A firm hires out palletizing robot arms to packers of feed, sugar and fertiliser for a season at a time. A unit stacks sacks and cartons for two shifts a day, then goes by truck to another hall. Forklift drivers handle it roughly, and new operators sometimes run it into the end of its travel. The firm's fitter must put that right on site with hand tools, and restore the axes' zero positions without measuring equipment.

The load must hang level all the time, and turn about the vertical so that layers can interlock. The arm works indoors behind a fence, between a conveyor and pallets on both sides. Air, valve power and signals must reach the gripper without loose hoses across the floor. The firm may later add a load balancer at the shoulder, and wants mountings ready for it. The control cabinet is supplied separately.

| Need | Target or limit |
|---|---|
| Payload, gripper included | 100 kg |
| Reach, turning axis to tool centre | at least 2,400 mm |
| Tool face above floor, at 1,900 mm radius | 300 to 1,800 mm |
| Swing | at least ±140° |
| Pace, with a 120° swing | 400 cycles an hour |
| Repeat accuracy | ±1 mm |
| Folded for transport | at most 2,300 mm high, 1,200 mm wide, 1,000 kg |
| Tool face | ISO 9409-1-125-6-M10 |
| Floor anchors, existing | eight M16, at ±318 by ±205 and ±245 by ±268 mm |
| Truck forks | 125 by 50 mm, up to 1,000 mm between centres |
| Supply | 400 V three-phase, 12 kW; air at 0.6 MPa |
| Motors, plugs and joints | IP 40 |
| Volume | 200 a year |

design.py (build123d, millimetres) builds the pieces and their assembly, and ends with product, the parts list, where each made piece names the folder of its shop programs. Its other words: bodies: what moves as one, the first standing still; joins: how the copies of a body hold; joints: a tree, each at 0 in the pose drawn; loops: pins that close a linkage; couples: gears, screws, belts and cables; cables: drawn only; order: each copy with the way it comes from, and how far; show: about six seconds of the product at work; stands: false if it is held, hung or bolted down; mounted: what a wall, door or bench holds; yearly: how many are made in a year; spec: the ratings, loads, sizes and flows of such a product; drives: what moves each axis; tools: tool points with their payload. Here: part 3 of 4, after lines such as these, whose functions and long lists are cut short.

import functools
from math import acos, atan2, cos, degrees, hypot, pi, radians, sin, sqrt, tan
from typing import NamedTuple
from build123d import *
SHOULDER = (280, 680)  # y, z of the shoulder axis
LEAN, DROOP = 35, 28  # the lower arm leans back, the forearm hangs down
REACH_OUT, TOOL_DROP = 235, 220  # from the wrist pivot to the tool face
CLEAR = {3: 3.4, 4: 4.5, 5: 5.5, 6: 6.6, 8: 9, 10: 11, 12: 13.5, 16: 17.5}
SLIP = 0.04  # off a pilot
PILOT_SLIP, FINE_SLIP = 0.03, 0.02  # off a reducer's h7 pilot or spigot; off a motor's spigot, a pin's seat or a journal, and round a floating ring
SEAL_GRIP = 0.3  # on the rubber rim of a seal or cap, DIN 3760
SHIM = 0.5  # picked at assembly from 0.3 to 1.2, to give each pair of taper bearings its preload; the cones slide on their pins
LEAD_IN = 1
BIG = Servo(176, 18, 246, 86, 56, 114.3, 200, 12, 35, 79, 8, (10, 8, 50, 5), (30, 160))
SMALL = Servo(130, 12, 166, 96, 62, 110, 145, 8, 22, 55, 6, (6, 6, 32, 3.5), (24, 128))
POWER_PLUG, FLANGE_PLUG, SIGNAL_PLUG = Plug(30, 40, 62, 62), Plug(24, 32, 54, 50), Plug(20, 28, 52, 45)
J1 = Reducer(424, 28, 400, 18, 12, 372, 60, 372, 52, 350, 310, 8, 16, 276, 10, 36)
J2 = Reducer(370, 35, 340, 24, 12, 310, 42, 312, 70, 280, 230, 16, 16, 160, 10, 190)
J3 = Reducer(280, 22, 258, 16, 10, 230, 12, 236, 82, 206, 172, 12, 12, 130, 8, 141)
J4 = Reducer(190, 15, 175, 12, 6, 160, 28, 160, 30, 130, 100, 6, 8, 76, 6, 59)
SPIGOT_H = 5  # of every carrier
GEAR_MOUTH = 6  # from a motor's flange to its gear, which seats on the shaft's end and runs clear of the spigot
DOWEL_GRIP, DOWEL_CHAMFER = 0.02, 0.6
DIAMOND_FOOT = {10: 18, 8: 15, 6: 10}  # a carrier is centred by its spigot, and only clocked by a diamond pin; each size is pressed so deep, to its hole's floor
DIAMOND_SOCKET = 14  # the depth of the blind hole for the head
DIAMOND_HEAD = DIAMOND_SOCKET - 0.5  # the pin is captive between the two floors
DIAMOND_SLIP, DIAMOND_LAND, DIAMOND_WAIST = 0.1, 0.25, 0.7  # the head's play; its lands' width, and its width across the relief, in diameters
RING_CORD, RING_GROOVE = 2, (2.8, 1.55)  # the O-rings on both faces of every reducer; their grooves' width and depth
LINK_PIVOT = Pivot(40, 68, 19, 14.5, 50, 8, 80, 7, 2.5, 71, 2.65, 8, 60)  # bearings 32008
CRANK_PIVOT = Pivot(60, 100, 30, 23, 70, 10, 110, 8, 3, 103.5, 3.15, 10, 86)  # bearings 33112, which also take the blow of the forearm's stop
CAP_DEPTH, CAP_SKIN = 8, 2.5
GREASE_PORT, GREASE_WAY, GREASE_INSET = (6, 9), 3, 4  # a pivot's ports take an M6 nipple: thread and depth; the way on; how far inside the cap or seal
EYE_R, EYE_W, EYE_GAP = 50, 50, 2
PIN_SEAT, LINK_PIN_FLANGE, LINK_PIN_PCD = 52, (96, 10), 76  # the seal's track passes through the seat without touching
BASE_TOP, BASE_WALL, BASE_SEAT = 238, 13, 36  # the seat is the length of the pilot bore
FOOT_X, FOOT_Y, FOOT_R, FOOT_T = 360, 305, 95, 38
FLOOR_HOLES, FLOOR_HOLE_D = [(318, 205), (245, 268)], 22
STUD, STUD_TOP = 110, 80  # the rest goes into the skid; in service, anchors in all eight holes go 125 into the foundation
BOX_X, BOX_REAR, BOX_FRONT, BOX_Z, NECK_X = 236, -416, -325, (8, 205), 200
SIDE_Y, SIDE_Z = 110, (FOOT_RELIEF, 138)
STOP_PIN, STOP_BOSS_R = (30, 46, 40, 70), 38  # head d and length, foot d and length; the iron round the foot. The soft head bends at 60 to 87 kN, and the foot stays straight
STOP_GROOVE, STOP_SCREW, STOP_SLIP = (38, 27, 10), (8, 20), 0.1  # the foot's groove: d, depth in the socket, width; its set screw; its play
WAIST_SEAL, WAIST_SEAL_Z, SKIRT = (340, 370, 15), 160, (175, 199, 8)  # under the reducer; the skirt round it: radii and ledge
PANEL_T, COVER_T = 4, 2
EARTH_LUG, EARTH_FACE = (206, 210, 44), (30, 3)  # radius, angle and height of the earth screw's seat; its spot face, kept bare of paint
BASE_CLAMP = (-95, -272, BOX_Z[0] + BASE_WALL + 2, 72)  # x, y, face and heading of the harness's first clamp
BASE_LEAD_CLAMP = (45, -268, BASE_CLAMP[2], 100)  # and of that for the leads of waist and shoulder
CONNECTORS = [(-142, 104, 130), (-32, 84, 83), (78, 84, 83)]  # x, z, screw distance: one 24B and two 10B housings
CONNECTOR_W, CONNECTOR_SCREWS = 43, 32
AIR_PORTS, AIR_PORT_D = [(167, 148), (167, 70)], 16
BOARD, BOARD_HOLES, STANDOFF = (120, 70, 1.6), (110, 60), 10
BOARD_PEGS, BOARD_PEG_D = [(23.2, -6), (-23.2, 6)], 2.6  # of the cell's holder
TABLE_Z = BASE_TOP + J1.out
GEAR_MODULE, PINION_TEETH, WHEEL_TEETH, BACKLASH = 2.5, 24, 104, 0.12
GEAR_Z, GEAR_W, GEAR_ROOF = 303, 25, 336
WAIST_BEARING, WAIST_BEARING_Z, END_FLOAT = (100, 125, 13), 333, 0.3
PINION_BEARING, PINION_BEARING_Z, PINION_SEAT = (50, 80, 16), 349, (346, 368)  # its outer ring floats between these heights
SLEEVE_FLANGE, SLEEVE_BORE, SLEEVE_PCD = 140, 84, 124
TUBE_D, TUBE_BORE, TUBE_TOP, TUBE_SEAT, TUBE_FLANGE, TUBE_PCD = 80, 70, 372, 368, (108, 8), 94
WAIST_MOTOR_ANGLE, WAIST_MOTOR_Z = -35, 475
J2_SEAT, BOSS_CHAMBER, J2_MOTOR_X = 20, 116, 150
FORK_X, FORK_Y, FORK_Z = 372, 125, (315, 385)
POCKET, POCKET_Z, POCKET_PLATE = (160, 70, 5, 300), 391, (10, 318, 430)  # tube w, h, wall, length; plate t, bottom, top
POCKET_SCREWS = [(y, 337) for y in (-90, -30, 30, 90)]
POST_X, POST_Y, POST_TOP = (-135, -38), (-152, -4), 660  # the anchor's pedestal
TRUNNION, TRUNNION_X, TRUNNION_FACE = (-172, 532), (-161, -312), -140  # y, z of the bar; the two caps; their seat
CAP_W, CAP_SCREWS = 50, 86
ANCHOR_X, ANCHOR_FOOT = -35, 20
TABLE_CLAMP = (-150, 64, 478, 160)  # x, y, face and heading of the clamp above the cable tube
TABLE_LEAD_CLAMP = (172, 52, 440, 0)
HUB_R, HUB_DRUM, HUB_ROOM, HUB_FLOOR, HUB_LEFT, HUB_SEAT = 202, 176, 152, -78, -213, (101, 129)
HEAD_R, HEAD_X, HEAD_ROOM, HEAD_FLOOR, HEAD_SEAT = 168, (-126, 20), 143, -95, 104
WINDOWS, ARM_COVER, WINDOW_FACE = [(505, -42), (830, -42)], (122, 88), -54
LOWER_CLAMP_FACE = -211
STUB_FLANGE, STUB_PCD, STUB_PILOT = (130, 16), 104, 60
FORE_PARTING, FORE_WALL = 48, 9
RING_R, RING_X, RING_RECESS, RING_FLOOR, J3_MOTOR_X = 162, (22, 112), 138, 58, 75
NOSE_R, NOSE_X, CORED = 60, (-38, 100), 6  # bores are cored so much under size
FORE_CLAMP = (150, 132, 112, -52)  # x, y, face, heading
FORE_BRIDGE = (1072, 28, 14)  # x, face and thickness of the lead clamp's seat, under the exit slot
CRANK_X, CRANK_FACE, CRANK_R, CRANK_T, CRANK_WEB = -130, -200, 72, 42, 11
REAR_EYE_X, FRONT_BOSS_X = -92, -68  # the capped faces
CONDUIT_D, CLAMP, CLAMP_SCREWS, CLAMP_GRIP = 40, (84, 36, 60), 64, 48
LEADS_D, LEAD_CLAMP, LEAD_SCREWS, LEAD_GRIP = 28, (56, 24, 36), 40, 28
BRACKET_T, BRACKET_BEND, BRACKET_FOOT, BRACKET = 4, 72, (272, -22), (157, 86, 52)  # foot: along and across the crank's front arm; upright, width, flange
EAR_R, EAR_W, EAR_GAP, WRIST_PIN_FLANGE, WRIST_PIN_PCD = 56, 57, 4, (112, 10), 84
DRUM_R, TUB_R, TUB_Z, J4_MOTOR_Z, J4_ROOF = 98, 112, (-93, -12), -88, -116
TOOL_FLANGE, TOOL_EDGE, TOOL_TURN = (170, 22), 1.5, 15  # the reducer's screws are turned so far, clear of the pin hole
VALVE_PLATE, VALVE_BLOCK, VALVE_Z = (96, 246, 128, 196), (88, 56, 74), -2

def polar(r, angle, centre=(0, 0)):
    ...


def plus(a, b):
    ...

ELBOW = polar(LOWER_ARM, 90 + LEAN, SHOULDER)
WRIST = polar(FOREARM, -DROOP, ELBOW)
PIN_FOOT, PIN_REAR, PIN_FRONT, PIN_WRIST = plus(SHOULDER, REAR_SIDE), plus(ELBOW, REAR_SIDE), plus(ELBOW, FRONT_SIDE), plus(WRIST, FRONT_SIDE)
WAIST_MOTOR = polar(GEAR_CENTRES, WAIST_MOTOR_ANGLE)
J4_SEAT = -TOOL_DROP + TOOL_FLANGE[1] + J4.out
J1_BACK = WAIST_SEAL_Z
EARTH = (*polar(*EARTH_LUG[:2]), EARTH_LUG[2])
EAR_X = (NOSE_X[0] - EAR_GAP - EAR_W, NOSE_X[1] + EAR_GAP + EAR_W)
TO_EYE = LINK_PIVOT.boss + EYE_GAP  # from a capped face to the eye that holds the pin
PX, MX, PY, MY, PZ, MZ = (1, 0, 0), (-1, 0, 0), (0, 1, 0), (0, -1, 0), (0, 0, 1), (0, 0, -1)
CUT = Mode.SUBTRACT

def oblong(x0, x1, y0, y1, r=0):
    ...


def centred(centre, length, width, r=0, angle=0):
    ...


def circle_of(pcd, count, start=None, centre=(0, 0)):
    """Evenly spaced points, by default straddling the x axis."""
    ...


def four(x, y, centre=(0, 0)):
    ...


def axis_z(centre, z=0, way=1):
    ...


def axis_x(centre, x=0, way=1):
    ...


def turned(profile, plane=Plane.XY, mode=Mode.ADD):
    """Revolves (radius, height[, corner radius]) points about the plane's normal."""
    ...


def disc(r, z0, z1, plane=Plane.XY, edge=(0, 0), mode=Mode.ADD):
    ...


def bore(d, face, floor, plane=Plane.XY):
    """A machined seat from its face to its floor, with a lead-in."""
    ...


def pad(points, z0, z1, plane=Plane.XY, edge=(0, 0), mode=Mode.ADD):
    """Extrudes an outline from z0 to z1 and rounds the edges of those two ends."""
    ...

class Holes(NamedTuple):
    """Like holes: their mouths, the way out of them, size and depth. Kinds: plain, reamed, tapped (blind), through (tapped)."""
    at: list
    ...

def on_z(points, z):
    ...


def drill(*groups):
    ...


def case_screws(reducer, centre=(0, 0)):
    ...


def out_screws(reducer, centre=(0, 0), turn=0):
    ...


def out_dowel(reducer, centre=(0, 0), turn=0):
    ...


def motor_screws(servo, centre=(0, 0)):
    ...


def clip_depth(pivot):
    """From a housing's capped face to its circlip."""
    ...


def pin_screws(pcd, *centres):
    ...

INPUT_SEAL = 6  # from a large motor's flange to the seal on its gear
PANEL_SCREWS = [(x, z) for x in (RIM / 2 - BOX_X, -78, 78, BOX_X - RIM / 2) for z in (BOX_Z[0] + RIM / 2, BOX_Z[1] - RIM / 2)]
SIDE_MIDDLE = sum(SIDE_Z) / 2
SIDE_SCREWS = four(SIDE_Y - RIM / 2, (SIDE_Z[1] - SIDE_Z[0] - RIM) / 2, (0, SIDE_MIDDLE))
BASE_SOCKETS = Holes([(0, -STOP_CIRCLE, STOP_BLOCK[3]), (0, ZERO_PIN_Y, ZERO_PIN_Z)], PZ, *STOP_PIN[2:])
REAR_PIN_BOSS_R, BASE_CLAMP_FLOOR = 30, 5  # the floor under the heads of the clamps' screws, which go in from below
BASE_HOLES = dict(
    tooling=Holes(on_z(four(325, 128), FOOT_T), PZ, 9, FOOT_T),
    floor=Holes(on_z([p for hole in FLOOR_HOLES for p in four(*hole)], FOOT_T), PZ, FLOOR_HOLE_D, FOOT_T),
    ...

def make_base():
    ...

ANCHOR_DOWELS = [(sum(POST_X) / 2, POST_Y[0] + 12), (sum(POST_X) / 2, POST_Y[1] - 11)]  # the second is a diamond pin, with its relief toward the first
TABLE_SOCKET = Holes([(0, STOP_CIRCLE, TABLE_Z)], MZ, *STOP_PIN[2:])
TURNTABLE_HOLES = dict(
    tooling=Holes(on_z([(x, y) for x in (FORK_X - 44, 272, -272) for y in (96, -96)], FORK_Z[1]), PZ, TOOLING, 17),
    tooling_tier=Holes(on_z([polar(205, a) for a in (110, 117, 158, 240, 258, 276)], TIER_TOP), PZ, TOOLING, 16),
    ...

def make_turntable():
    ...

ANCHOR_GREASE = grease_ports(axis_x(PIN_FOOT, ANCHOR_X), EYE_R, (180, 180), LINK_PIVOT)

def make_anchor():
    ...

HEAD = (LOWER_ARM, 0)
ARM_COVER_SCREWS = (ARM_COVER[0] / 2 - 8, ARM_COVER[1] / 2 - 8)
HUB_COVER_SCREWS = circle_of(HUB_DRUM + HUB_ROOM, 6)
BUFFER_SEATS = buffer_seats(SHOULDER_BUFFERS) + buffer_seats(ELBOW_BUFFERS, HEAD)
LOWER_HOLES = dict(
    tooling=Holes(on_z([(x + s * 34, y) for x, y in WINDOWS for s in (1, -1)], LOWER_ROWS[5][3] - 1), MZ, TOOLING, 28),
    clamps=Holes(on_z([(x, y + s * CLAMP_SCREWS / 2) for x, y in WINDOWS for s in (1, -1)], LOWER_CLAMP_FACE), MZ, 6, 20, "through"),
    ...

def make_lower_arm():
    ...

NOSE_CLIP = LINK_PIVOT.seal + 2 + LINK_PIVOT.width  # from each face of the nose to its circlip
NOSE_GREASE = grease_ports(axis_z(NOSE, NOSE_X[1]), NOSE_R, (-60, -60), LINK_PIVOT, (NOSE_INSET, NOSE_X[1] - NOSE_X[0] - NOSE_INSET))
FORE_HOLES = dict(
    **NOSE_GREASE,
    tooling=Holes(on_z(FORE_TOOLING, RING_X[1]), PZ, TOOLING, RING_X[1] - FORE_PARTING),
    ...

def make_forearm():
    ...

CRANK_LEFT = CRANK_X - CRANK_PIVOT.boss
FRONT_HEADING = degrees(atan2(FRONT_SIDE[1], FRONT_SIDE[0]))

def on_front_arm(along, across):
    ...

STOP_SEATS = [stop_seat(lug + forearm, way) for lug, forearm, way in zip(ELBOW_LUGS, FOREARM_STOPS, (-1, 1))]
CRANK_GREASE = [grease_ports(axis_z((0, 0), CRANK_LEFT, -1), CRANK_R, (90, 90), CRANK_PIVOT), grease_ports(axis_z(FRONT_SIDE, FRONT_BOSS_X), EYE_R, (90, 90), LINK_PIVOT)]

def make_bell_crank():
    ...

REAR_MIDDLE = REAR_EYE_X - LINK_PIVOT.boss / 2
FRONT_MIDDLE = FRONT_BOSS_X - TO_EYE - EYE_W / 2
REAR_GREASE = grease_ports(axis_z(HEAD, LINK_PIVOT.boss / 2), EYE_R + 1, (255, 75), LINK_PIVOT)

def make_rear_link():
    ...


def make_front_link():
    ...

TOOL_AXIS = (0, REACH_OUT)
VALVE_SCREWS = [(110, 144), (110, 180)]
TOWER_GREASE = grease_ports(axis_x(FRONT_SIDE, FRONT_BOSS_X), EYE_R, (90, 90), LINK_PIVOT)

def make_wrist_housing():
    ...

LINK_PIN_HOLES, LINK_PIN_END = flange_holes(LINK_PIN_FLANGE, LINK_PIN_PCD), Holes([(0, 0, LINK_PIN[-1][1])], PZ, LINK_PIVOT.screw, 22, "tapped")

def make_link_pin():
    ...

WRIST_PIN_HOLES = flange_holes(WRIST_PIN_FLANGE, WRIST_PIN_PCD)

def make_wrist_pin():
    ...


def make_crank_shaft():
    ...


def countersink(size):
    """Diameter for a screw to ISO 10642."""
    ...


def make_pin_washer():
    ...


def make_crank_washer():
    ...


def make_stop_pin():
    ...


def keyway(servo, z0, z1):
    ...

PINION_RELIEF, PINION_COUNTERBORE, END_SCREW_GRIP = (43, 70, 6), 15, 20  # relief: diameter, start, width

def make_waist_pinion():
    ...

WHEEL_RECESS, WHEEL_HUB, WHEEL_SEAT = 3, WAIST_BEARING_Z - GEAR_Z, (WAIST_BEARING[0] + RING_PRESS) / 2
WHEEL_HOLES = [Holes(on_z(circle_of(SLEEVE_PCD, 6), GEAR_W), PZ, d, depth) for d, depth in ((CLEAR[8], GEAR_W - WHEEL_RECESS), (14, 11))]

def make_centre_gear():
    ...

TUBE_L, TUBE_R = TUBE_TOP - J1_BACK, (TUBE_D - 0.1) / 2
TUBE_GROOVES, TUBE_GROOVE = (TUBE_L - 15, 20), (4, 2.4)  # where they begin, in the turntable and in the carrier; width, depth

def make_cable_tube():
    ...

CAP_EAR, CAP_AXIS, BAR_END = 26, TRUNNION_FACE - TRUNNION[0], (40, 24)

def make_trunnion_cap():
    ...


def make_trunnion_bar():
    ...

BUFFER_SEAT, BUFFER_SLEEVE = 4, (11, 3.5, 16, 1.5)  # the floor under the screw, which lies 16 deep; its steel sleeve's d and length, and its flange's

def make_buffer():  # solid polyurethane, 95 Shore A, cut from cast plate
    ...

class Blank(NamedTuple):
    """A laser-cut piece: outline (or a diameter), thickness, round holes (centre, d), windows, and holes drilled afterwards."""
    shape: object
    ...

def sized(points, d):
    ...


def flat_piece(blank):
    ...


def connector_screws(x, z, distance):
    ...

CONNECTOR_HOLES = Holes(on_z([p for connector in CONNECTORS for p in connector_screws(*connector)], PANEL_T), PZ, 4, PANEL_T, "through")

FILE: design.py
PANEL = Blank(oblong(-BOX_X, BOX_X, *BOX_Z, 6), PANEL_T, sized(PANEL_SCREWS, CLEAR[6]) + sized(AIR_PORTS, AIR_PORT_D + 0.5),
              [centred((x, z), 35, distance - 18, 2) for x, z, distance in CONNECTORS], [CONNECTOR_HOLES])
SIDE_COVER = Blank(oblong(-SIDE_Y, SIDE_Y, *SIDE_Z, 6), COVER_T, sized(SIDE_SCREWS, CLEAR[6]))
STANDOFFS = four(BOARD_HOLES[0] / 2, BOARD_HOLES[1] / 2, (0, SIDE_MIDDLE))
BATTERY_COVER = SIDE_COVER._replace(drilled=[Holes(on_z(STANDOFFS, COVER_T), PZ, 4.2, COVER_T)])
ARM_COVER_BLANK = Blank(centred((0, 0), *ARM_COVER, 5), COVER_T, sized(four(*ARM_COVER_SCREWS), CLEAR[5]))
HUB_COVER = Blank(2 * HUB_DRUM - 2, COVER_T, sized(HUB_COVER_SCREWS, CLEAR[6]))

POCKET_PLATE_BLANK = Blank(oblong(-POCKET[3] / 2 - 6, POCKET[3] / 2 + 6, POCKET_PLATE[1], POCKET_PLATE[2] + 3, 5), POCKET_PLATE[0], sized(POCKET_SCREWS, CLEAR[12]))
VALVE_AT, VALVE_GLAND = (194, 162), 24
VALVE_FIXING = [plus(VALVE_AT, (-28, s * 17)) for s in (1, -1)]
VALVE_BRACKET = Blank(oblong(*VALVE_PLATE, 8), BRACKET_T, sized(VALVE_SCREWS + VALVE_FIXING, CLEAR[6]) + [(plus(VALVE_AT, (VALVE_GLAND, 0)), 40)])
WRIST_SHIM = Blank(WRIST_PIN_FLANGE[0] - 2, SHIM, [((0, 0), PIN_SEAT + 0.5), *sized(pin_screws(WRIST_PIN_PCD), CLEAR[6])])


def make_wrist_shim():
    return flat_piece(WRIST_SHIM)


def make_connector_panel():
    return flat_piece(PANEL)


def make_side_cover():
    return flat_piece(SIDE_COVER)


def make_battery_cover():
    return flat_piece(BATTERY_COVER)


def make_arm_cover():
    return flat_piece(ARM_COVER_BLANK)


def make_hub_cover():
    return flat_piece(HUB_COVER)


def make_pocket_plate():
    return flat_piece(POCKET_PLATE_BLANK)


def make_valve_bracket():
    return flat_piece(VALVE_BRACKET)


BRACKET_SCREWS = [(20, y) for y in (-20, 20)]
BRACKET_KNEE = (BRACKET[0], 2 * BRACKET_T)  # centre of the bend, in X and Z


def on_flange(along, r):
    """X and Z of a point on the bracket's flange, r from the centre of the bend."""
    return polar(along, BRACKET_BEND, polar(r, BRACKET_BEND - 90, BRACKET_KNEE))


BRACKET_WAY = polar(1, BRACKET_BEND)
CLAMP_ON_BRACKET = Plane((on_flange(30, 2 * BRACKET_T)[0], 0, on_flange(30, 2 * BRACKET_T)[1]), x_dir=(BRACKET_WAY[0], 0, BRACKET_WAY[1]), z_dir=(BRACKET_WAY[1], 0, -BRACKET_WAY[0]))
BRACKET_CLAMP_HOLES = Holes([tuple(CLAMP_ON_BRACKET.from_local_coords((0, s * CLAMP_SCREWS / 2, 0))) for s in (1, -1)], tuple(CLAMP_ON_BRACKET.z_dir), CLEAR[6], BRACKET_T)


def make_conduit_bracket():
    t, (upright, width, flange), leg = BRACKET_T, BRACKET, tan(radians(BRACKET_BEND / 2))
    with BuildPart() as bracket:
        pad([(0, 0), (upright + 2 * t * leg, 0, 2 * t), on_flange(flange, 2 * t), on_flange(flange, t), (upright + t * leg, t, t), (0, t)], -width / 2, width / 2, Plane.XZ)
        drill(Holes(on_z(BRACKET_SCREWS, t), PZ, CLEAR[8], t), BRACKET_CLAMP_HOLES)
    return bracket.part


def make_fork_pocket():
    width, height, wall, length = POCKET
    with BuildPart() as tube:
        pad(centred((0, 0), width, height, 2 * wall), -length / 2, length / 2, Plane.YZ)
        pad(centred((0, 0), width - 2 * wall, height - 2 * wall, wall), -length / 2, length / 2, Plane.YZ, mode=CUT)
    return tube.part


def make_encoder_board():
    return flat_piece(Blank(centred((0, 0), *BOARD[:2]), BOARD[2], sized(four(BOARD_HOLES[0] / 2, BOARD_HOLES[1] / 2), 3.2) + sized(BOARD_PEGS, BOARD_PEG_D)))


# ======== Bought pieces

def servo_stator(m):
    """Frame with end shields and windings. The shaft points to +Z from the flange; the sockets face +X."""
    half, notch = m.frame / 2 - 3, m.pcd / 2 * cos(radians(45)) - m.screw - 1
    quarter = [(half, notch - 2, 3), (notch, notch, m.screw - 3), (notch - 2, half, 3)]
    cross = lambda grow: [(*polar(hypot(x, y) + grow, degrees(atan2(y, x)) + 90 * k), r) for k in range(4) for x, y, r in quarter]
    thread, place = m.socket
    with BuildPart() as stator:
        pad(centred((0, 0), m.frame, m.frame, m.screw), -m.flange, 0)
        pad(cross(0), -0.7 * m.length, -m.flange)
        add([Solid.make_box(4, 6, 0.45 * m.length, Plane((half - 2, y - 3, -0.62 * m.length))).rotate(Axis.Z, 90 * k) for k in range(4) for y in (-0.6 * notch, 0, 0.6 * notch)], mode=CUT)
        pad(cross(3), -m.length, -0.7 * m.length, edge=(2, 0))
        disc((m.spigot - FINE_SLIP) / 2, 0, 4, edge=(0, 1))
        pad(centred((0, -place), thread + 18, thread + 18, 4), half - 4, half + 12, Plane.YZ)
        disc(thread / 2, half, half + 26, axis_x((0, -place)))
        turned([(0, 5), (m.shaft_d / 2 + 2.55, 5), (m.shaft_d / 2 + 2.55, -24), (0.3 * m.frame, -24), (0.3 * m.frame, -0.68 * m.length), (m.shaft_d / 2 + 2.55, -0.68 * m.length),
                (m.shaft_d / 2 + 2.55, -0.76 * m.length), (m.encoder_d / 2 - 6, -0.76 * m.length), (m.encoder_d / 2 - 6, -m.length), (0, -m.length)], mode=CUT)
        drill(Holes(on_z(motor_screws(m), 0), PZ, CLEAR[m.screw], m.flange))
    return stator.part


def key_centre(m):
    return m.shaft_l - 14 - m.key[2] / 2 if m is BIG else m.shaft_l - 6 - m.key[2] / 2


def servo_rotor(m):
    r, journal, core = (m.shaft_d - 0.02) / 2, m.shaft_d / 2 + 2.5, 0.3 * m.frame - 1
    width, _, length, depth = m.key
    with BuildPart() as rotor:
        turned([(0, m.shaft_l), (r - 1, m.shaft_l), (r, m.shaft_l - 1), (r, 3), (journal, 3), (journal, -24.1), (journal + 6, -24.1), (journal + 6, -34), (core, -34), (core, 10 - 0.68 * m.length),
                (journal + 6, 10 - 0.68 * m.length), (journal + 6, 0.1 - 0.68 * m.length), (journal, 0.1 - 0.68 * m.length), (journal, 6 - m.length), (5, 6 - m.length), (5, -m.length - 24), (0, -m.length - 24)])
        pad(centred((0, key_centre(m)), width, length, width / 2 - 0.01), m.shaft_d / 2 - depth, m.shaft_d, Plane.YZ, mode=CUT)
        drill(Holes([(0, 0, m.shaft_l)], PZ, m.end_screw, 24, "tapped"))
    return rotor.part


def servo_brake(m):
    with BuildPart() as brake:
        turned(oblong(m.shaft_d / 2 + 3, m.encoder_d / 2 - 6, -m.length, -0.76 * m.length))
    return brake.part


ENCODER_SOCKET = 30  # behind the motor's frame


def servo_encoder(m):
    r, back = m.encoder_d / 2, -m.length - m.encoder_l
    with BuildPart() as encoder:
        turned([(5.5, -m.length), (r + 6, -m.length), (r + 6, -m.length - 6, 1), (r, -m.length - 6), (r - 2, back, 7), (0, back), (0, -m.length - 26), (5.5, -m.length - 26)])
        pad(centred((0, -m.length - ENCODER_SOCKET), 36, 36, 4), r - 12, r + 10, Plane.YZ)
        disc(SIGNAL_PLUG.thread / 2, r, r + 24, axis_x((0, -m.length - ENCODER_SOCKET)))
    return encoder.part


def elbow_plug(plug):
    """Its nut screws on along Z; the cable leaves toward +X."""
    r = plug.d / 2
    with BuildPart() as body:
        turned([(0, 0), (r + 1, 0, 1), (r + 1, 20, 1), (r - 3, 20), (r - 3, plug.reach + r - 3, r - 5), (0, plug.reach + r - 3)])
        turned([(0, 0), (r - 4, 0), (r - 4, plug.drop - 24), (r - 1, plug.drop - 24, 1), (r - 1, plug.drop - 8, 1), (r - 7, plug.drop), (0, plug.drop)], axis_x((0, plug.reach - 2)))
        disc(plug.thread / 2, 0, 14, mode=CUT)
    return body.part


def key(m):
    width, height, length, _ = m.key
    with BuildPart() as piece:
        pad(centred((0, key_centre(m)), width, length, width / 2 - 0.01), 0, height, Plane.YZ)
    return piece.part


def ring_groove(reducer):
    """Middle radius of the O-ring's groove in the case's flange."""
    return reducer.pilot / 2 + 2.6


def output_groove(reducer):
    """And of that in the carrier's output face."""
    return reducer.spigot / 2 + 4


def face_groove(radius, face, way):
    width, depth = RING_GROOVE
    turned(oblong(radius - width / 2, radius + width / 2, face, face + way * depth), mode=CUT)


def case_ring(g):
    return Pos(0, 0, -RING_GROOVE[1] / 2) * o_ring(ring_groove(g), RING_CORD)


def output_ring(g):
    return Pos(0, 0, RING_GROOVE[1] / 2 - g.out) * o_ring(output_groove(g), RING_CORD)


def carrier_steps(g, gap):
    """The rim of a carrier, with the shoulders of its two main bearings."""
    r, rib = g.carrier / 2 + gap, min(g.pilot, g.body) / 2 - 6 + gap
    low, high = -g.out + 16 - gap, g.pilot_l - 9 + gap
    return [(r, low), (rib, low), (rib, high), (r, high)]


def reducer_case(g):
    """The flange's seat lies on z = 0 with the pilot above it; the output is below."""
    pilot, r, front = (g.pilot - PILOT_SLIP) / 2, g.carrier / 2 + 0.05, 5 - g.out
    with BuildPart() as case:
        turned([(r, g.pilot_l), (pilot - 1, g.pilot_l), (pilot, g.pilot_l - 1), (pilot, 0), (g.od / 2, 0), (g.od / 2, -g.flange, 1), (g.body / 2, -g.flange), (g.body / 2, front, 1), (r, front), *carrier_steps(g, 0.05)])
        face_groove(ring_groove(g), 0, -1)
        drill(Holes(on_z(case_screws(g), 0), PZ, CLEAR[g.screw], g.flange))
    return case.part


def out_holes(g):
    return Holes(on_z(out_screws(g), -g.out), MZ, g.out_screw, 2.2 * g.out_screw + 2, "tapped")


def reducer_carrier(g, pinion, sleeve, sleeve_depth):
    """With its three spur gears in the recess of the output face."""
    r, spigot, face = g.carrier / 2, (g.spigot - PILOT_SLIP) / 2, -g.out - SPIGOT_H
    with BuildPart() as carrier:
        turned([(spigot - 5, face + 16), (spigot - 5, face), (spigot - 1, face), (spigot, face + 1), (spigot, -g.out), (r, -g.out), *carrier_steps(g, 0), (r, g.pilot_l),
                (sleeve / 2 + 3, g.pilot_l), (sleeve / 2 + 3, sleeve_depth), (pinion / 2 + 1, sleeve_depth), (pinion / 2 + 1, face + 16)])
        gear_r = (spigot - 7 - pinion / 2) / 2
        for centre in circle_of(pinion + 2 * gear_r + 1, 3):
            turned([(0, face + 2), (gear_r, face + 2), (gear_r, face + 13), (gear_r / 2, face + 13), (gear_r / 2, face + 17), (0, face + 17)], axis_z(centre))
        face_groove(output_groove(g), -g.out, 1)
        drill(out_holes(g), Holes(on_z(out_dowel(g), -g.out), MZ, g.dowel, DIAMOND_SOCKET, "reamed"))
    return carrier.part


def input_gear(m, pinion, sleeve, reach):
    """From the motor's flange; it comes with the reducer."""
    with BuildPart() as gear:
        turned([(0, GEAR_MOUTH), (sleeve / 2, GEAR_MOUTH), (sleeve / 2, m.shaft_l + 4), (sleeve / 2 - 1.5, m.shaft_l + 8), (pinion / 2, m.shaft_l + 8), (pinion / 2, reach - 1), (pinion / 2 - 1, reach), (0, reach)])
        bore(m.shaft_d, GEAR_MOUTH, m.shaft_l)
        keyway(m, GEAR_MOUTH, m.shaft_l - 3)
        drill(Holes([(0, 0, reach)], PZ, CLEAR[m.end_screw], reach - m.shaft_l), Holes([(0, 0, reach)], PZ, 1.5 * m.end_screw + 2, reach - m.shaft_l - END_SCREW_GRIP))
    return gear.part


def drive_line(g, m, pinion, sleeve, motor_distance):
    """Carrier and input gear of a reducer whose motor stands that far from the flange's seat."""
    return reducer_carrier(g, pinion, sleeve, min(motor_distance - m.shaft_l - 11, g.pilot_l - 4)), input_gear(m, pinion, sleeve, motor_distance + g.out + 3)


WAIST_BACK = BASE_TOP - J1_BACK
WAIST_TUBE_TAPS = Holes(on_z(circle_of(TUBE_PCD, 4), WAIST_BACK), PZ, 6, 15, "tapped")
LOWER_BEARING_Z = TABLE_Z + SPIGOT_H - WAIST_BEARING[2]


def waist_carrier():
    g, (d, od, width) = J1, WAIST_BEARING
    r, spigot, face, seat, track = g.carrier / 2, (g.spigot - PILOT_SLIP) / 2, -g.out - SPIGOT_H, (od + FINE_SLIP) / 2, WAIST_SEAL[0] / 2
    with BuildPart() as carrier:
        turned([(seat + LEAD_IN, face), (spigot - 1, face), (spigot, face + 1), (spigot, -g.out), (r, -g.out), *carrier_steps(g, 0), (r, g.pilot_l), (track, g.pilot_l), (track, WAIST_BACK - 4),
                (track - 2, WAIST_BACK), (TUBE_D / 2 + LEAD_IN, WAIST_BACK), (TUBE_D / 2, WAIST_BACK - 3), (TUBE_D / 2, 4),
                (d / 2 + 0.5, 4), (d / 2 + 0.5, face + width + 2), (od / 2 - 4.5, face + width + 2), (od / 2 - 4.5, face + width), (seat, face + width), (seat, face + LEAD_IN)])
        face_groove(output_groove(g), -g.out, 1)
        drill(Holes(on_z(out_screws(g), WAIST_BACK), PZ, CLEAR[g.out_screw], WAIST_BACK + g.out), Holes(on_z(out_dowel(g), -g.out), MZ, g.dowel, DIAMOND_SOCKET, "reamed"), WAIST_TUBE_TAPS)
    return carrier.part


SLEEVE_TAPS = Holes(on_z(circle_of(SLEEVE_PCD, 6), 0), PZ, 8, 10, "through")


def waist_sleeve():
    """The reducer's hollow input gear; z = 0 is the face that carries the centre gear."""
    r, flange = WHEEL_SEAT, (SLEEVE_FLANGE - SLIP) / 2
    with BuildPart() as sleeve:
        turned([(SLEEVE_BORE / 2, 0), (flange, 0), (flange, -10), (r + 4, -10), (r + 4, -11), (r, -11), (r, -69), (r - 1, -70), (SLEEVE_BORE / 2, -70)])
        drill(SLEEVE_TAPS)
    return sleeve.part


def taper_bearing(p):
    """Cup and cone; the cup's back lies on z = 0, the cone's on z = width."""
    wide, narrow, r = p.od / 2 - 2.5, p.od / 2 - 2.5 - 0.25 * p.cup, p.bore / 2
    with BuildPart() as cup:
        turned([(narrow, 0), (p.od / 2, 0, 1), (p.od / 2, p.cup), (wide, p.cup)])
    with BuildPart() as cone:
        turned([(r, 0), (r + 3, 0), (r + 3, 1.5), (narrow + 0.34, 1.5), (wide - 0.04, p.cup), (r + 7, p.cup + 1.5), (r + 7, p.width), (r, p.width, 1)])
    return cup.part, cone.part


def ball_bearing(d, od, width, sealed=False):
    middle = (d + od) / 4
    with BuildPart() as outer:
        turned([(middle + 2, 0), (od / 2, 0, 0.6), (od / 2, width, 0.6), (middle + 2, width), (middle + 2, width / 2 + 2.4), (middle + 3.2, width / 2), (middle + 2, width / 2 - 2.4)])
        if sealed:
            for z in (0.5, width - 2):
                turned(oblong(middle - 1.95, middle + 3, z, z + 1.5))
    with BuildPart() as inner:
        turned([(d / 2, 0, 0.6), (middle - 2, 0), (middle - 2, width / 2 - 2.4), (middle + 1.95, width / 2 - 2.4), (middle + 3.15, width / 2), (middle + 1.95, width / 2 + 2.4), (middle - 2, width / 2 + 2.4), (middle - 2, width), (d / 2, width, 0.6)])
    return outer.part, inner.part


def lip_seal(d, od, width):
    """The air side lies on z = 0."""
    r, h = d / 2, (od + SEAL_GRIP - d) / 2
    rim = [(0.93, 0), (1, 0.1), (1, 0.9), (0.93, 1), (0.76, 1), (0.72, 0.95), (0.72, 0.28)]
    lip = [(0.3, 0.28), (0.25, 0.42), (0.3, 0.56), (0.36, 0.88), (0.23, 0.95), (0, 0.72), (0.205, 0.28), (0.22, 0)]
    with BuildPart() as seal:
        turned([(r + a * h, b * width) for a, b in rim] + [(r + a * width, b * width) for a, b in lip])
    return seal.part


def sealing_cap(d):
    r = (d + SEAL_GRIP) / 2
    with BuildPart() as cap:
        turned([(0, 1), (5, 1), (6, 0), (r, 0, 1), (r, -CAP_DEPTH, 0.6), (r - 3, -CAP_DEPTH), (r - 3, -2), (0, -2)])
    return cap.part


def circlip(p):
    with BuildPart() as clip:
        turned(oblong(p.od / 2 - 4.5, p.groove / 2, 0, p.clip))
        pad(oblong(-p.groove, 0, -7, 7), 0, p.clip, mode=CUT)
    return clip.part


def o_ring(middle_r, cord):
    with BuildPart() as ring:
        Torus(middle_r, cord / 2)
    return ring.part


HEADS = {3: 5.5, 4: 7, 5: 8.5, 6: 10, 8: 13, 10: 16, 12: 18, 16: 24}
SOCKETS = {3: 2.5, 4: 3, 5: 4, 6: 5, 8: 6, 10: 8, 12: 10, 16: 14}


def hexagon(across_flats):
    return circle_of(across_flats / cos(radians(30)), 6, 0)


@functools.cache
def cap_screw(size, length):
    """ISO 4762."""
    r, head = size / 2, HEADS[size] / 2
    with BuildPart() as screw:
        turned([(0, -length), (r - 0.5, -length), (r, 0.5 - length), (r, 0), (head, 0), (head, 0.9 * size), (head - 0.1 * size, size), (0, size)])
        pad(hexagon(SOCKETS[size]), 0.45 * size, size, mode=CUT)
    return screw.part


def countersunk_screw(size, length):
    """ISO 10642."""
    r, head = size / 2, countersink(size) / 2
    with BuildPart() as screw:
        turned([(0, -length), (r - 0.8, -length), (r, 0.8 - length), (r, r - head), (head, 0), (0, 0)])
        pad(hexagon(0.6 * size), -0.44 * size, 0, mode=CUT)
    return screw.part


def button_screw(length):
    """ISO 7380 M8."""
    with BuildPart() as screw:
        turned([(0, -length), (3.4, -length), (4, 0.6 - length), (4, 0), (7, 0), (7, 0.7), (5.6, 3.2, 4), (2.9, 4.4), (0, 4.4)])
        pad(hexagon(4.9), 1.6, 4.4, mode=CUT)
    return screw.part


def set_screw(size, length):
    """ISO 4026."""
    with BuildPart() as screw:
        add(threaded_rod(size, length))
        pad(hexagon(size / 2), -size / 2, 0, mode=CUT)
    return screw.part


def grease_plug():
    """M10, with a collar; it is set in thread sealant."""
    with BuildPart() as plug:
        turned([(0, -8), (4.3, -8), (5, -7.3), (5, 0), (7, 0), (7, 2.5), (6.5, 3), (0, 3)])
        pad(hexagon(5), -2, 3, mode=CUT)
    return plug.part


def threaded_rod(d, length):
    with BuildPart() as rod:
        turned([(0, -length), (d / 2 - 0.6, -length), (d / 2, 0.6 - length), (d / 2, 0), (0, 0)])
    return rod.part


def round_piece(d, length, hole=0, chamfer_size=0):
    c = chamfer_size
    with BuildPart() as piece:
        turned([(hole / 2, 0), (d / 2 - c, 0), (d / 2, c), (d / 2, length - c), (d / 2 - c, length), (hole / 2, length)] if c else oblong(hole / 2, d / 2, 0, length))
    return piece.part


def buffer_sleeve():
    d, length, flange, t = BUFFER_SLEEVE
    with BuildPart() as sleeve:
        turned([(4.2, 0), (d / 2, 0), (d / 2, length), (flange / 2, length), (flange / 2, length + t), (4.2, length + t)])
    return sleeve.part


def tube_grommet():
    """Its flange lies on the tube's end, at z = 0."""
    r = TUBE_BORE / 2
    with BuildPart() as grommet:
        turned([(r - 2, -10), (r + SEAL_GRIP, -10), (r + SEAL_GRIP, 0), (r + 4, 0), (r + 4, 3, 1), (r - 2, 3, 2.5)])
    return grommet.part


TERMINAL_T, TERMINAL_END, LOCK_WASHER = 1, (22, 0, 2.5), (11, 0.7, 6.4)


def ring_terminal():
    end, _, r = TERMINAL_END
    with BuildPart() as terminal:
        pad([(-6, -6, 5.9), (6, -6, 4), (16, -2), (16, 2), (6, 6, 4), (-6, 6, 5.9)], 0, TERMINAL_T)
        disc(r - 0.1, end - 10, end, axis_x((0, r)))
        drill(Holes([(0, 0, TERMINAL_T)], PZ, 6.4, TERMINAL_T))
    return terminal.part


def dowel(d, length):
    return round_piece(d + DOWEL_GRIP, length, chamfer_size=DOWEL_CHAMFER)


def diamond_pin(d):
    """Its round foot lies under z = 0; its head bears on two lands along Y, and is relieved along X."""
    foot, head, length, c = (d + DOWEL_GRIP) / 2, (d - DIAMOND_SLIP) / 2, DIAMOND_FOOT[d], DOWEL_CHAMFER
    land, waist = DIAMOND_LAND * d / 2, DIAMOND_WAIST * d / 2
    edge = sqrt(head ** 2 - land ** 2)
    with BuildPart() as pin:
        turned([(0, -length), (foot - c, -length), (foot, c - length), (foot, 0), (head, 0), (head, DIAMOND_HEAD - c), (head - c, DIAMOND_HEAD), (0, DIAMOND_HEAD)])
        for side in (1, -1):
            pad([(side * x, y) for x, y in ((waist, 0), (2 * land - waist, -2 * edge), (d, -d), (d, d), (2 * land - waist, 2 * edge))], 0, DIAMOND_HEAD, mode=CUT)
    return pin.part


def nut(size, across_flats, height):
    with BuildPart() as piece:
        pad(hexagon(across_flats), 0, height)
        disc(size / 2, 0, height, mode=CUT)
    return piece.part


def prevailing_nut():
    """ISO 7040 M6."""
    with BuildPart() as piece:
        pad(hexagon(10), 0, 5.2)
        turned([(0, 5.2), (4.7, 5.2), (4, 7), (0, 7)])
        disc(3, 0, 7, mode=CUT)
    return piece.part


def connector(distance, code=0):
    """Bulkhead housing with its insert and locking lever; its long side lies along Y, and its coding key stands at code along it."""
    length, rows = distance - 15, round((distance - 48) / 6.7)
    with BuildPart() as housing:
        pad(centred((0, 0), CONNECTOR_W, distance + 10, 4), 0, 4)
        pad(centred((0, 0), CONNECTOR_W - 1, length, 7), 4, 28, edge=(0, 1.5))
        pad(centred((0, 0), 34, length - 9, 4), 22, 28, mode=CUT)
        pad(centred((0, 0), 27, length - 16, 3), -14, 33)
        pad(centred((-14, code), 4, 5), 22, 33)
        for end in (1, -1):
            pad(centred((11, end * (length / 2 + 1)), 46, 3), 12, 22)
        pad(centred((32, 0), 5, length + 4), 10, 25, edge=(1.5, 1.5))
        drill(Holes(on_z(connector_screws(0, 0, distance), 4), PZ, CLEAR[4], 4), Holes(on_z([(x, 6.7 * (k - (rows - 1) / 2)) for x in (-6, 6) for k in range(rows)], 33), PZ, 3, 8))
    return housing.part


def air_fitting():
    with BuildPart() as fitting:
        pad(hexagon(21), 0, 9)
        turned([(0, -18), (AIR_PORT_D / 2, -18), (AIR_PORT_D / 2, 0), (9, 0), (9, 24), (7, 24), (7, 28), (9.5, 28), (9.5, 31), (0, 31)])
        disc(5, -18, 31, mode=CUT)
    return fitting.part


def split_clamp(size, d, distance, grip):
    """The conduit runs along X; the hexagon pockets take a screw's head or hold a nut."""
    long, wide, high = size
    with BuildPart() as clamp:
        pad(centred((0, 0), wide, long, 5), 0, high, edge=(0, 3))
        disc(d / 2 + 0.5, -wide, wide, axis_x((0, high / 2)), mode=CUT)
        screws = [(0, s * distance / 2) for s in (1, -1)]
        drill(Holes(on_z(screws, high), PZ, CLEAR[6], high))
        for centre in screws:
            pad(hexagon(10.4), grip, high, axis_z(centre), mode=CUT)
    return clamp.part


GLAND_TOP, GLAND_OUTLET = 66, (42, 200)  # height and heading of the outlet for the flange motor's leads
VALVE_TAPS = Holes(on_z([(x - VALVE_AT[0], y - VALVE_AT[1]) for x, y in VALVE_FIXING], 0), PZ, 6, 12, "tapped")


def valve_block():
    """It hangs under its bracket; the conduit's gland stands up through it."""
    long, wide, high = VALVE_BLOCK
    with BuildPart() as block:
        pad(centred((0, 0), long, wide, 3), -24, 0)
        for x in (-long / 4, long / 4):
            pad(centred((x, 0), long / 2 - 8, wide - 8, 3), -high, -24, edge=(2, 0))
            disc(7, -wide / 2 - 6, wide / 2 + 14, Plane((x, 0, -high + 16), x_dir=PX, z_dir=PY), edge=(1, 1))
        turned([(0, 0), (19, 0), (19, GLAND_TOP - 8, 2), (17, GLAND_TOP), (LEADS_D / 2 + 0.5, GLAND_TOP), (LEADS_D / 2 + 0.5, 20), (0, 20)], axis_z((VALVE_GLAND, 0)))
        disc(13, 0, 25, Plane((VALVE_GLAND, 0, GLAND_OUTLET[0]), z_dir=(*polar(1, GLAND_OUTLET[1]), 0)), mode=CUT)
        drill(VALVE_TAPS)
    return block.part


# ======== Where things stand

ON_FEET = Pos(0, 0, STUD - STUD_TOP)  # all heights are measured from under the feet; the anchor studs reach lower


def link_frame(centre, angle, x=0):
    return ON_FEET * Plane((x, *centre), x_dir=(0, *polar(1, angle)), z_dir=PX).location


def frame(origin, z_dir, x_dir):
    return Plane(origin, x_dir=x_dir, z_dir=z_dir).location


FLIP = Rot(180, 0, 0)
ON_LOWER, ON_FORE, ON_CRANK, ON_WRIST = link_frame(SHOULDER, 90 + LEAN), link_frame(ELBOW, -DROOP), link_frame(ELBOW, 0), ON_FEET * Pos(0, *WRIST)
ON_PANEL = ON_FEET * frame((0, BOX_REAR, 0), MY, PX)
ON_SIDES = [ON_FEET * Rot(0, 0, turn) * frame((FOOT_X, 0, 0), PX, PY) for turn in (0, 180)]
ON_POCKETS = [ON_FEET * Rot(0, 0, turn) * frame((FORK_X, 0, 0), PX, PY) for turn in (0, 180)]
ON_BOARD = ON_SIDES[0] * Pos(0, SIDE_MIDDLE, COVER_T - STANDOFF) * FLIP
ON_BRACKET = ON_CRANK * Pos(*on_front_arm(*BRACKET_FOOT), CRANK_FACE - BRACKET_T) * Rot(0, 0, FRONT_HEADING + 90)
ON_TOOL = ON_WRIST * Pos(*TOOL_AXIS, -TOOL_DROP)
ON_VALVE_PLATE = ON_WRIST * Pos(0, 0, VALVE_Z)
REDUCERS = [ON_FEET * Pos(0, 0, BASE_TOP) * FLIP, link_frame(SHOULDER, 0, J2_SEAT), ON_FORE * Pos(0, 0, RING_X[0]), ON_WRIST * Pos(*TOOL_AXIS, J4_SEAT)]
CARRIERS = [Rot(0, 0, WAIST_MOTOR_ANGLE) * REDUCERS[0], ON_LOWER * Pos(0, 0, J2_SEAT), ON_LOWER * Pos(*HEAD, RING_X[0]), REDUCERS[3] * Rot(0, 0, TOOL_TURN)]
CARRIER_PINS = [place * Pos(*out_dowel(g)[0], -g.out) for place, g in zip(CARRIERS, (J1, J2, J3, J4))]  # each is pressed in with its relief toward the joint's axis
MOTORS = [ON_FEET * frame((*WAIST_MOTOR, WAIST_MOTOR_Z), MZ, MY), ON_FEET * frame((J2_MOTOR_X, *SHOULDER), MX, MY), ON_FORE * Pos(0, 0, J3_MOTOR_X) * FLIP, ON_WRIST * Pos(*TOOL_AXIS, J4_MOTOR_Z) * FLIP]
SERVOS = [BIG, BIG, BIG, SMALL]
WAIST_ROTOR = ON_FEET * frame((*WAIST_MOTOR, WAIST_MOTOR_Z), MZ, (*polar(1, WAIST_MOTOR_ANGLE + 180 / PINION_TEETH), 0))
ROTORS = [WAIST_ROTOR, *MOTORS[1:]]
ON_WHEEL = ON_FEET * Pos(0, 0, GEAR_Z) * Rot(0, 0, WAIST_MOTOR_ANGLE)
PIVOTS = [link_frame(PIN_FOOT, 0, ANCHOR_X), link_frame(PIN_REAR, 0, REAR_EYE_X), link_frame(PIN_FRONT, 0, FRONT_BOSS_X), link_frame(PIN_WRIST, 0, FRONT_BOSS_X)]
LINK_PINS = [seat * Pos(0, 0, -TO_EYE - EYE_W) * Rot(0, 0, angle) for seat, angle in zip(PIVOTS, (90 + LEAN, 0, -DROOP, -DROOP))]
ON_REAR_LINK = link_frame(PIN_FOOT, 90 + LEAN, REAR_MIDDLE)
CRANK_SEAT = ON_CRANK * Pos(0, 0, CRANK_LEFT) * FLIP
NOSE_SEATS = [link_frame(WRIST, 0, NOSE_X[1]), link_frame(WRIST, 0, NOSE_X[0]) * FLIP]
WRIST_PINS = [link_frame(WRIST, 0, EAR_X[1] + SHIM) * FLIP, link_frame(WRIST, 0, EAR_X[0] - SHIM)]
STUB = ON_LOWER * Pos(*HEAD, HEAD_FLOOR) * FLIP
CLAMPS = [*(ON_LOWER * Pos(*centre, LOWER_CLAMP_FACE) * FLIP for centre in WINDOWS), ON_BRACKET * CLAMP_ON_BRACKET.location,
          *(link * Pos(*clamp[:3]) * Rot(0, 0, clamp[3]) for link, clamp in ((ON_FORE, FORE_CLAMP), (ON_FEET, BASE_CLAMP), (ON_FEET, TABLE_CLAMP)))]
LEAD_CLAMPS = [*(ON_FEET * Pos(*clamp[:3]) * Rot(0, 0, clamp[3]) for clamp in (BASE_LEAD_CLAMP, TABLE_LEAD_CLAMP)), ON_FORE * frame((*FORE_BRIDGE[:2], FORE_PARTING), PY, PX)]
BUFFERS = [*(ON_LOWER * seat.location for seat in BUFFER_SEATS), *(ON_CRANK * seat.location for seat in STOP_SEATS)]
ON_PINION_BEARING = ON_FEET * Pos(*WAIST_MOTOR, PINION_BEARING_Z)
ON_EARTH = ON_FEET * frame(EARTH, MZ, (*polar(1, EARTH_LUG[1] + 90), 0))
ON_TUBE = ON_FEET * Pos(0, 0, J1_BACK) * Rot(0, 0, WAIST_MOTOR_ANGLE)
ANCHORS = four(*FLOOR_HOLES[0])


def socket_frame(k, power):
    """Where a motor's plug sits, with its cable's way as X."""
    m = SERVOS[k]
    seat = (m.frame / 2 + 10, 0, -m.socket[1]) if power else (m.encoder_d / 2 + 11, 0, -m.length - ENCODER_SOCKET)
    return MOTORS[k] * frame(seat, PX, [PZ, MY, PY, PY][k])


def bearing_seats(seat, p):
    return [seat * Pos(0, 0, -clip_depth(p)), seat * Pos(0, 0, -clip_depth(p) - p.clip) * FLIP]


LINK_BEARINGS = [place for seat in PIVOTS for place in bearing_seats(seat, LINK_PIVOT)] + [seat * Pos(0, 0, -NOSE_CLIP) for seat in NOSE_SEATS]
WAIST_BEARINGS = [ON_FEET * Pos(0, 0, z) for z in (LOWER_BEARING_Z, WAIST_BEARING_Z)]


def seated(holes, grip=0, place=ON_FEET):
    """A place on each hole's mouth, raised by what the screw grips."""
    return [place * Plane(Vector(p) + Vector(holes.out) * grip, z_dir=holes.out).location for p in holes.at]


def screws(size, length, places):
    return [place * cap_screw(size, length) for place in places]


def clamp_fixings(place, distance, height):
    return [place * Pos(0, s * distance / 2, height) for s in (1, -1)]


def clamp_heads(place, distance, grip):
    """The heads lie in the clamp; those of the base's two clamps lie under its floor."""
    if place in (CLAMPS[4], LEAD_CLAMPS[0]):
        return [head * FLIP for head in clamp_fixings(place, distance, -BASE_CLAMP_FLOOR)]
    return clamp_fixings(place, distance, grip)


PIN_LOCKS = [seated(lock, STOP_GROOVE[0] / 2 + STOP_SCREW[1] - (lock.depth - 1 + STOP_PIN[2] / 2))[0] for lock in (BASE_HOLES["pin_lock"], TURNTABLE_HOLES["pin_lock"])]

GREASE_SCREWS = [seated(ports[end], -1, place)[0] for ports, place in zip((ANCHOR_GREASE, REAR_GREASE, CRANK_GREASE[1], TOWER_GREASE, NOSE_GREASE, CRANK_GREASE[0]),
                                                                        (ON_FEET, ON_REAR_LINK, ON_CRANK, ON_WRIST, ON_FORE, ON_CRANK)) for end in ("inlet", "outlet")]


if __name__ == "__main__":
    link_cup, link_cone = taper_bearing(LINK_PIVOT)
    crank_cup, crank_cone = taper_bearing(CRANK_PIVOT)
    outer_ring, inner_ring = ball_bearing(*WAIST_BEARING)
    pinion_outer_ring, pinion_inner_ring = ball_bearing(*PINION_BEARING, sealed=True)
    shoulder_carrier, shoulder_input = drive_line(J2, BIG, 36, LINK_PIVOT.track, J2_MOTOR_X - J2_SEAT)
    elbow_carrier, elbow_input = drive_line(J3, BIG, 36, LINK_PIVOT.track, J3_MOTOR_X - RING_X[0])
    wrist_carrier, wrist_input = drive_line(J4, SMALL, 18, 35, J4_MOTOR_Z - J4_SEAT)
    stator, rotor, brake, encoder, big_key = servo_stator(BIG), servo_rotor(BIG), servo_brake(BIG), servo_encoder(BIG), key(BIG)
    power_plug, signal_plug, seal, clip, cap = elbow_plug(POWER_PLUG), elbow_plug(SIGNAL_PLUG), lip_seal(LINK_PIVOT.track, LINK_PIVOT.cap, LINK_PIVOT.seal), circlip(LINK_PIVOT), sealing_cap(LINK_PIVOT.cap)
    link_pin, pin_washer, pin_screw, wrist_pin, stop_pin = make_link_pin(), make_pin_washer(), countersunk_screw(LINK_PIVOT.screw, 25), make_wrist_pin(), make_stop_pin()
    trunnion_cap, buffer, arm_cover, pocket_plate, fork_pocket = make_trunnion_cap(), make_buffer(), make_arm_cover(), make_pocket_plate(), make_fork_pocket()
    fitting, lock_nut, plug, buffer_screw = air_fitting(), nut(AIR_PORT_D, 19, 2.8), grease_plug(), button_screw(20)
    clamp, lead_clamp = split_clamp(CLAMP, CONDUIT_D, CLAMP_SCREWS, CLAMP_GRIP), split_clamp(LEAD_CLAMP, LEADS_D, LEAD_SCREWS, LEAD_GRIP)
    stud, floor_nut, standoff = threaded_rod(16, STUD), nut(16, 24, 14.8), round_piece(4.2, STANDOFF, 3)
    dowel_10, diamond_8, tube_ring, grommet, sleeve = diamond_pin(J1.dowel), diamond_pin(J3.dowel), o_ring(TUBE_D / 2 - 1.25, 3), tube_grommet(), buffer_sleeve()
    washer_16, washer_12, copper_ring, pin_shim, wrist_shim, clamp_nut = round_piece(30, 3, 17), round_piece(24, 2.5, 13), round_piece(11.5, 1, 8.2), round_piece(35, SHIM, 25), make_wrist_shim(), prevailing_nut()
    lock_screw, grease_screw, pocket_nut = set_screw(*STOP_SCREW), set_screw(GREASE_PORT[0], 6), nut(6, 10, 5.2)

    assembly = Compound(children=[
        ON_FEET * make_base(),  # Base-1
        *[ON_FEET * Pos(*p, STUD_TOP) * stud for p in ANCHORS],  # Anchor stud
        *[ON_FEET * Pos(*p, FOOT_T) * washer_16 for p in ANCHORS],  # Anchor washer
        *[ON_FEET * Pos(*p, FOOT_T + 3) * floor_nut for p in ANCHORS],  # Anchor nut
        *[place * stop_pin for place in seated(BASE_SOCKETS) + seated(TABLE_SOCKET)],  # Stop pin
        *[place * lock_screw for place in PIN_LOCKS],  # Stop pin screw
        ON_EARTH * ring_terminal(),  # Earth terminal-1
        ON_EARTH * Pos(0, 0, TERMINAL_T) * round_piece(*LOCK_WASHER),  # Earth washer-1
        ON_EARTH * Pos(0, 0, TERMINAL_T + LOCK_WASHER[1]) * cap_screw(6, 12),  # Earth screw-1
        ON_PANEL * make_connector_panel(),  # Connector panel-1
        *screws(6, 12, seated(BASE_HOLES["panel"], PANEL_T)),  # Panel screw
        ON_PANEL * Pos(*CONNECTORS[0][:2], PANEL_T) * connector(CONNECTORS[0][2]),  # Power connector-1
        ON_PANEL * Pos(*CONNECTORS[1][:2], PANEL_T) * connector(CONNECTORS[1][2], 15),  # Signal connector-1
        ON_PANEL * Pos(*CONNECTORS[2][:2], PANEL_T) * connector(CONNECTORS[2][2], -15),  # Valve connector-1
        *screws(4, 8, seated(CONNECTOR_HOLES, 4, ON_PANEL)),  # Connector screw
        *[ON_PANEL * Pos(*p, PANEL_T) * fitting for p in AIR_PORTS],  # Air fitting
        *[ON_PANEL * Pos(*p) * FLIP * lock_nut for p in AIR_PORTS],  # Fitting nut
        ON_SIDES[0] * make_battery_cover(),  # Battery cover-1
        ON_SIDES[1] * make_side_cover(),  # Side cover-1
        *screws(6, 12, seated(BASE_HOLES["right"], COVER_T) + seated(BASE_HOLES["left"], COVER_T)),  # Side cover screw
        *[ON_SIDES[0] * Pos(*p, COVER_T) * FLIP * standoff for p in STANDOFFS],  # Standoff
        ON_BOARD * make_encoder_board(),  # Encoder board-1
        *screws(3, 6, [ON_BOARD * Pos(*p, BOARD[2]) for p in four(BOARD_HOLES[0] / 2, BOARD_HOLES[1] / 2)]),  # Board screw

        ON_FEET * Pos(0, 0, WAIST_SEAL_Z) * lip_seal(*WAIST_SEAL),  # Waist seal-1
        REDUCERS[0] * reducer_case(J1),  # Waist reducer case-1
        CARRIERS[0] * waist_carrier(),  # Waist reducer carrier-1
        ON_WHEEL * Pos(0, 0, WHEEL_RECESS) * waist_sleeve(),  # Waist reducer input-1
        REDUCERS[0] * case_ring(J1),  # Waist O-ring-1
        REDUCERS[0] * output_ring(J1),  # Waist output O-ring-1
        *screws(J1.screw, 50, seated(BASE_HOLES["reducer"], J1.flange)),  # Waist case screw
        *screws(J1.out_screw, 160, seated(TURNTABLE_HOLES["carrier"], TABLE_Z - J1_BACK)),  # Waist carrier screw
        ON_WHEEL * make_centre_gear(),  # Centre gear-1
        *screws(8, 20, seated(WHEEL_HOLES[1], -WHEEL_HOLES[1].depth, ON_WHEEL)),  # Centre gear screw
        *[place * outer_ring for place in WAIST_BEARINGS],  # Gear bearing outer ring
        *[place * inner_ring for place in WAIST_BEARINGS],  # Gear bearing inner ring
        WAIST_ROTOR * make_waist_pinion(),  # Waist pinion-1
        ON_PINION_BEARING * pinion_outer_ring,  # Pinion bearing outer ring-1
        ON_PINION_BEARING * pinion_inner_ring,  # Pinion bearing inner ring-1
        ON_TUBE * make_cable_tube(),  # Cable tube-1
        *[ON_TUBE * Pos(0, 0, z + TUBE_GROOVE[0] / 2) * tube_ring for z in TUBE_GROOVES],  # Tube O-ring
        *[ON_TUBE * end * grommet for end in (Pos(0, 0, TUBE_L), Pos(0, 0, -TUBE_FLANGE[1]) * FLIP)],  # Tube grommet
        *screws(6, 20, seated(WAIST_TUBE_TAPS, TUBE_FLANGE[1], CARRIERS[0])),  # Tube screw
        ON_FEET * make_turntable(),  # Turntable-1
        ON_FEET * make_anchor(),  # Anchor-1
        *screws(10, 40, seated(TURNTABLE_HOLES["anchor"], ANCHOR_FOOT)),  # Anchor screw
        *[place * dowel_10 for place in CARRIER_PINS[:2]],  # Dowel 10
        seated(TURNTABLE_HOLES["anchor_dowels"], -14)[0] * dowel(8, 24),  # Dowel 8-1
        *[place * diamond_8 for place in (ON_FEET * frame((*ANCHOR_DOWELS[1], POST_TOP), PZ, PY), CARRIER_PINS[2])],  # Diamond dowel 8
        *[ON_FEET * frame((x - side * CAP_W / 2, TRUNNION_FACE, TRUNNION[1]), (side, 0, 0), (0, 0, side)) * trunnion_cap for x, side in zip(TRUNNION_X, (-1, 1))],  # Trunnion cap
        link_frame(TRUNNION, 0, sum(TRUNNION_X) / 2) * make_trunnion_bar(),  # Trunnion bar-1
        *screws(12, 45, seated(TURNTABLE_HOLES["caps"], CAP_EAR)),  # Trunnion screw
        *[place * pocket_plate for place in ON_POCKETS],  # Pocket plate
        *[place * Pos(0, POCKET_Z, POCKET_PLATE[0] + POCKET[0] / 2) * Rot(90, 0, 0) * fork_pocket for place in ON_POCKETS],  # Fork pocket
        *screws(12, 30, seated(TURNTABLE_HOLES["right_pocket"], POCKET_PLATE[0]) + seated(TURNTABLE_HOLES["left_pocket"], POCKET_PLATE[0])),  # Pocket screw

        REDUCERS[1] * reducer_case(J2),  # Shoulder reducer case-1
        CARRIERS[1] * shoulder_carrier,  # Shoulder reducer carrier-1
        MOTORS[1] * shoulder_input,  # Shoulder reducer input-1
        REDUCERS[1] * case_ring(J2),  # Shoulder O-ring-1
        REDUCERS[1] * output_ring(J2),  # Shoulder output O-ring-1
        *screws(J2.screw, 60, seated(TURNTABLE_HOLES["reducer"], J2.flange)),  # Shoulder case screw
        ON_LOWER * make_lower_arm(),  # Lower arm-1
        *[place * washer_16 for place in seated(LOWER_HOLES["hub"], 0, ON_LOWER)],  # Shoulder carrier washer
        *screws(J2.out_screw, 55, seated(LOWER_HOLES["hub"], 3, ON_LOWER)),  # Shoulder carrier screw
        ON_LOWER * Pos(0, 0, HUB_LEFT - COVER_T) * make_hub_cover(),  # Hub cover-1
        *screws(6, 12, seated(LOWER_HOLES["hub_cover"], COVER_T, ON_LOWER)),  # Hub cover screw
        *[ON_LOWER * Pos(*centre, WINDOW_FACE) * arm_cover for centre in WINDOWS],  # Arm cover
        *screws(5, 12, seated(LOWER_HOLES["covers"], COVER_T, ON_LOWER)),  # Arm cover screw
        *[seat * buffer for seat in BUFFERS],  # Buffer
        *[seat * sleeve for seat in BUFFERS],  # Buffer sleeve
        *[seat * Pos(0, 0, BUFFER_SLEEVE[1] + BUFFER_SLEEVE[3]) * buffer_screw for seat in BUFFERS],  # Buffer screw

        REDUCERS[2] * reducer_case(J3),  # Elbow reducer case-1
        CARRIERS[2] * elbow_carrier,  # Elbow reducer carrier-1
        MOTORS[2] * elbow_input,  # Elbow reducer input-1
        REDUCERS[2] * case_ring(J3),  # Elbow O-ring-1
        REDUCERS[2] * output_ring(J3),  # Elbow output O-ring-1
        *screws(J3.screw, 40, seated(FORE_HOLES["reducer"], J3.flange, ON_FORE)),  # Elbow case screw
        *[place * washer_12 for place in seated(LOWER_HOLES["head"], 0, ON_LOWER)],  # Elbow carrier washer
        *screws(J3.out_screw, 60, seated(LOWER_HOLES["head"], 2.5, ON_LOWER)),  # Elbow carrier screw
        ON_FORE * make_forearm(),  # Forearm-1

        STUB * make_crank_shaft(),  # Crank shaft-1
        *screws(10, 35, seated(LOWER_HOLES["stub"], STUB_FLANGE[1], ON_LOWER)),  # Crank shaft screw
        ON_CRANK * make_bell_crank(),  # Bell crank-1
        *[place * crank_cup for place in bearing_seats(CRANK_SEAT, CRANK_PIVOT)],  # Crank bearing cup
        *[place * crank_cone for place in bearing_seats(CRANK_SEAT, CRANK_PIVOT)],  # Crank bearing cone
        CRANK_SEAT * Pos(0, 0, -clip_depth(CRANK_PIVOT) - CRANK_PIVOT.clip) * circlip(CRANK_PIVOT),  # Crank circlip-1
        CRANK_SEAT * Pos(0, 0, -CRANK_PIVOT.boss) * lip_seal(CRANK_PIVOT.track, CRANK_PIVOT.cap, CRANK_PIVOT.seal),  # Crank seal-1
        CRANK_SEAT * Pos(0, 0, -CAP_SKIN - CRANK_PIVOT.washer - SHIM) * round_piece(55, SHIM, 45),  # Crank shim-1
        CRANK_SEAT * Pos(0, 0, -CAP_SKIN - CRANK_PIVOT.washer) * make_crank_washer(),  # Crank washer-1
        CRANK_SEAT * Pos(0, 0, -CAP_SKIN) * countersunk_screw(CRANK_PIVOT.screw, 30),  # Crank washer screw-1
        CRANK_SEAT * sealing_cap(CRANK_PIVOT.cap),  # Crank cap-1
        ON_REAR_LINK * make_rear_link(),  # Rear link-1
        *[place * grease_screw for place in GREASE_SCREWS],  # Pivot grease screw
        link_frame(PIN_FRONT, -DROOP, FRONT_MIDDLE) * make_front_link(),  # Front link-1
        *[place * link_pin for place in LINK_PINS],  # Link pin
        *screws(6, 16, [screw for place in LINK_PINS for screw in seated(LINK_PIN_HOLES[1], -LINK_PIN_HOLES[1].depth, place)]),  # Link pin screw
        *[place * link_cup for place in LINK_BEARINGS],  # Pivot bearing cup
        *[place * link_cone for place in LINK_BEARINGS],  # Pivot bearing cone
        *[seat * Pos(0, 0, -depth - LINK_PIVOT.clip) * clip for seats, depth in ((PIVOTS, clip_depth(LINK_PIVOT)), (NOSE_SEATS, NOSE_CLIP)) for seat in seats],  # Pivot circlip
        *[place * seal for place in [*(seat * Pos(0, 0, -LINK_PIVOT.boss) for seat in PIVOTS), *(seat * FLIP for seat in NOSE_SEATS), *(motor * Pos(0, 0, INPUT_SEAL) for motor in MOTORS[1:3])]],  # Lip seal
        *[seat * Pos(0, 0, -CAP_SKIN - LINK_PIVOT.washer - SHIM) * pin_shim for seat in PIVOTS],  # Pin shim
        *[seat * Pos(0, 0, -CAP_SKIN - LINK_PIVOT.washer) * pin_washer for seat in PIVOTS],  # Pin washer
        *[seat * Pos(0, 0, -CAP_SKIN) * pin_screw for seat in PIVOTS],  # Pin screw
        *[seat * cap for seat in PIVOTS],  # Pivot cap

        ON_WRIST * make_wrist_housing(),  # Wrist housing-1
        *[place * wrist_pin for place in WRIST_PINS],  # Wrist pin
        *[place * wrist_shim for place in WRIST_PINS],  # Wrist shim
        *screws(6, 16, [screw for place in WRIST_PINS for screw in seated(WRIST_PIN_HOLES[1], -WRIST_PIN_HOLES[1].depth, place)]),  # Wrist pin screw
        REDUCERS[3] * reducer_case(J4),  # Flange reducer case-1
        CARRIERS[3] * wrist_carrier,  # Flange reducer carrier-1
        MOTORS[3] * wrist_input,  # Flange reducer input-1
        REDUCERS[3] * case_ring(J4),  # Flange O-ring-1
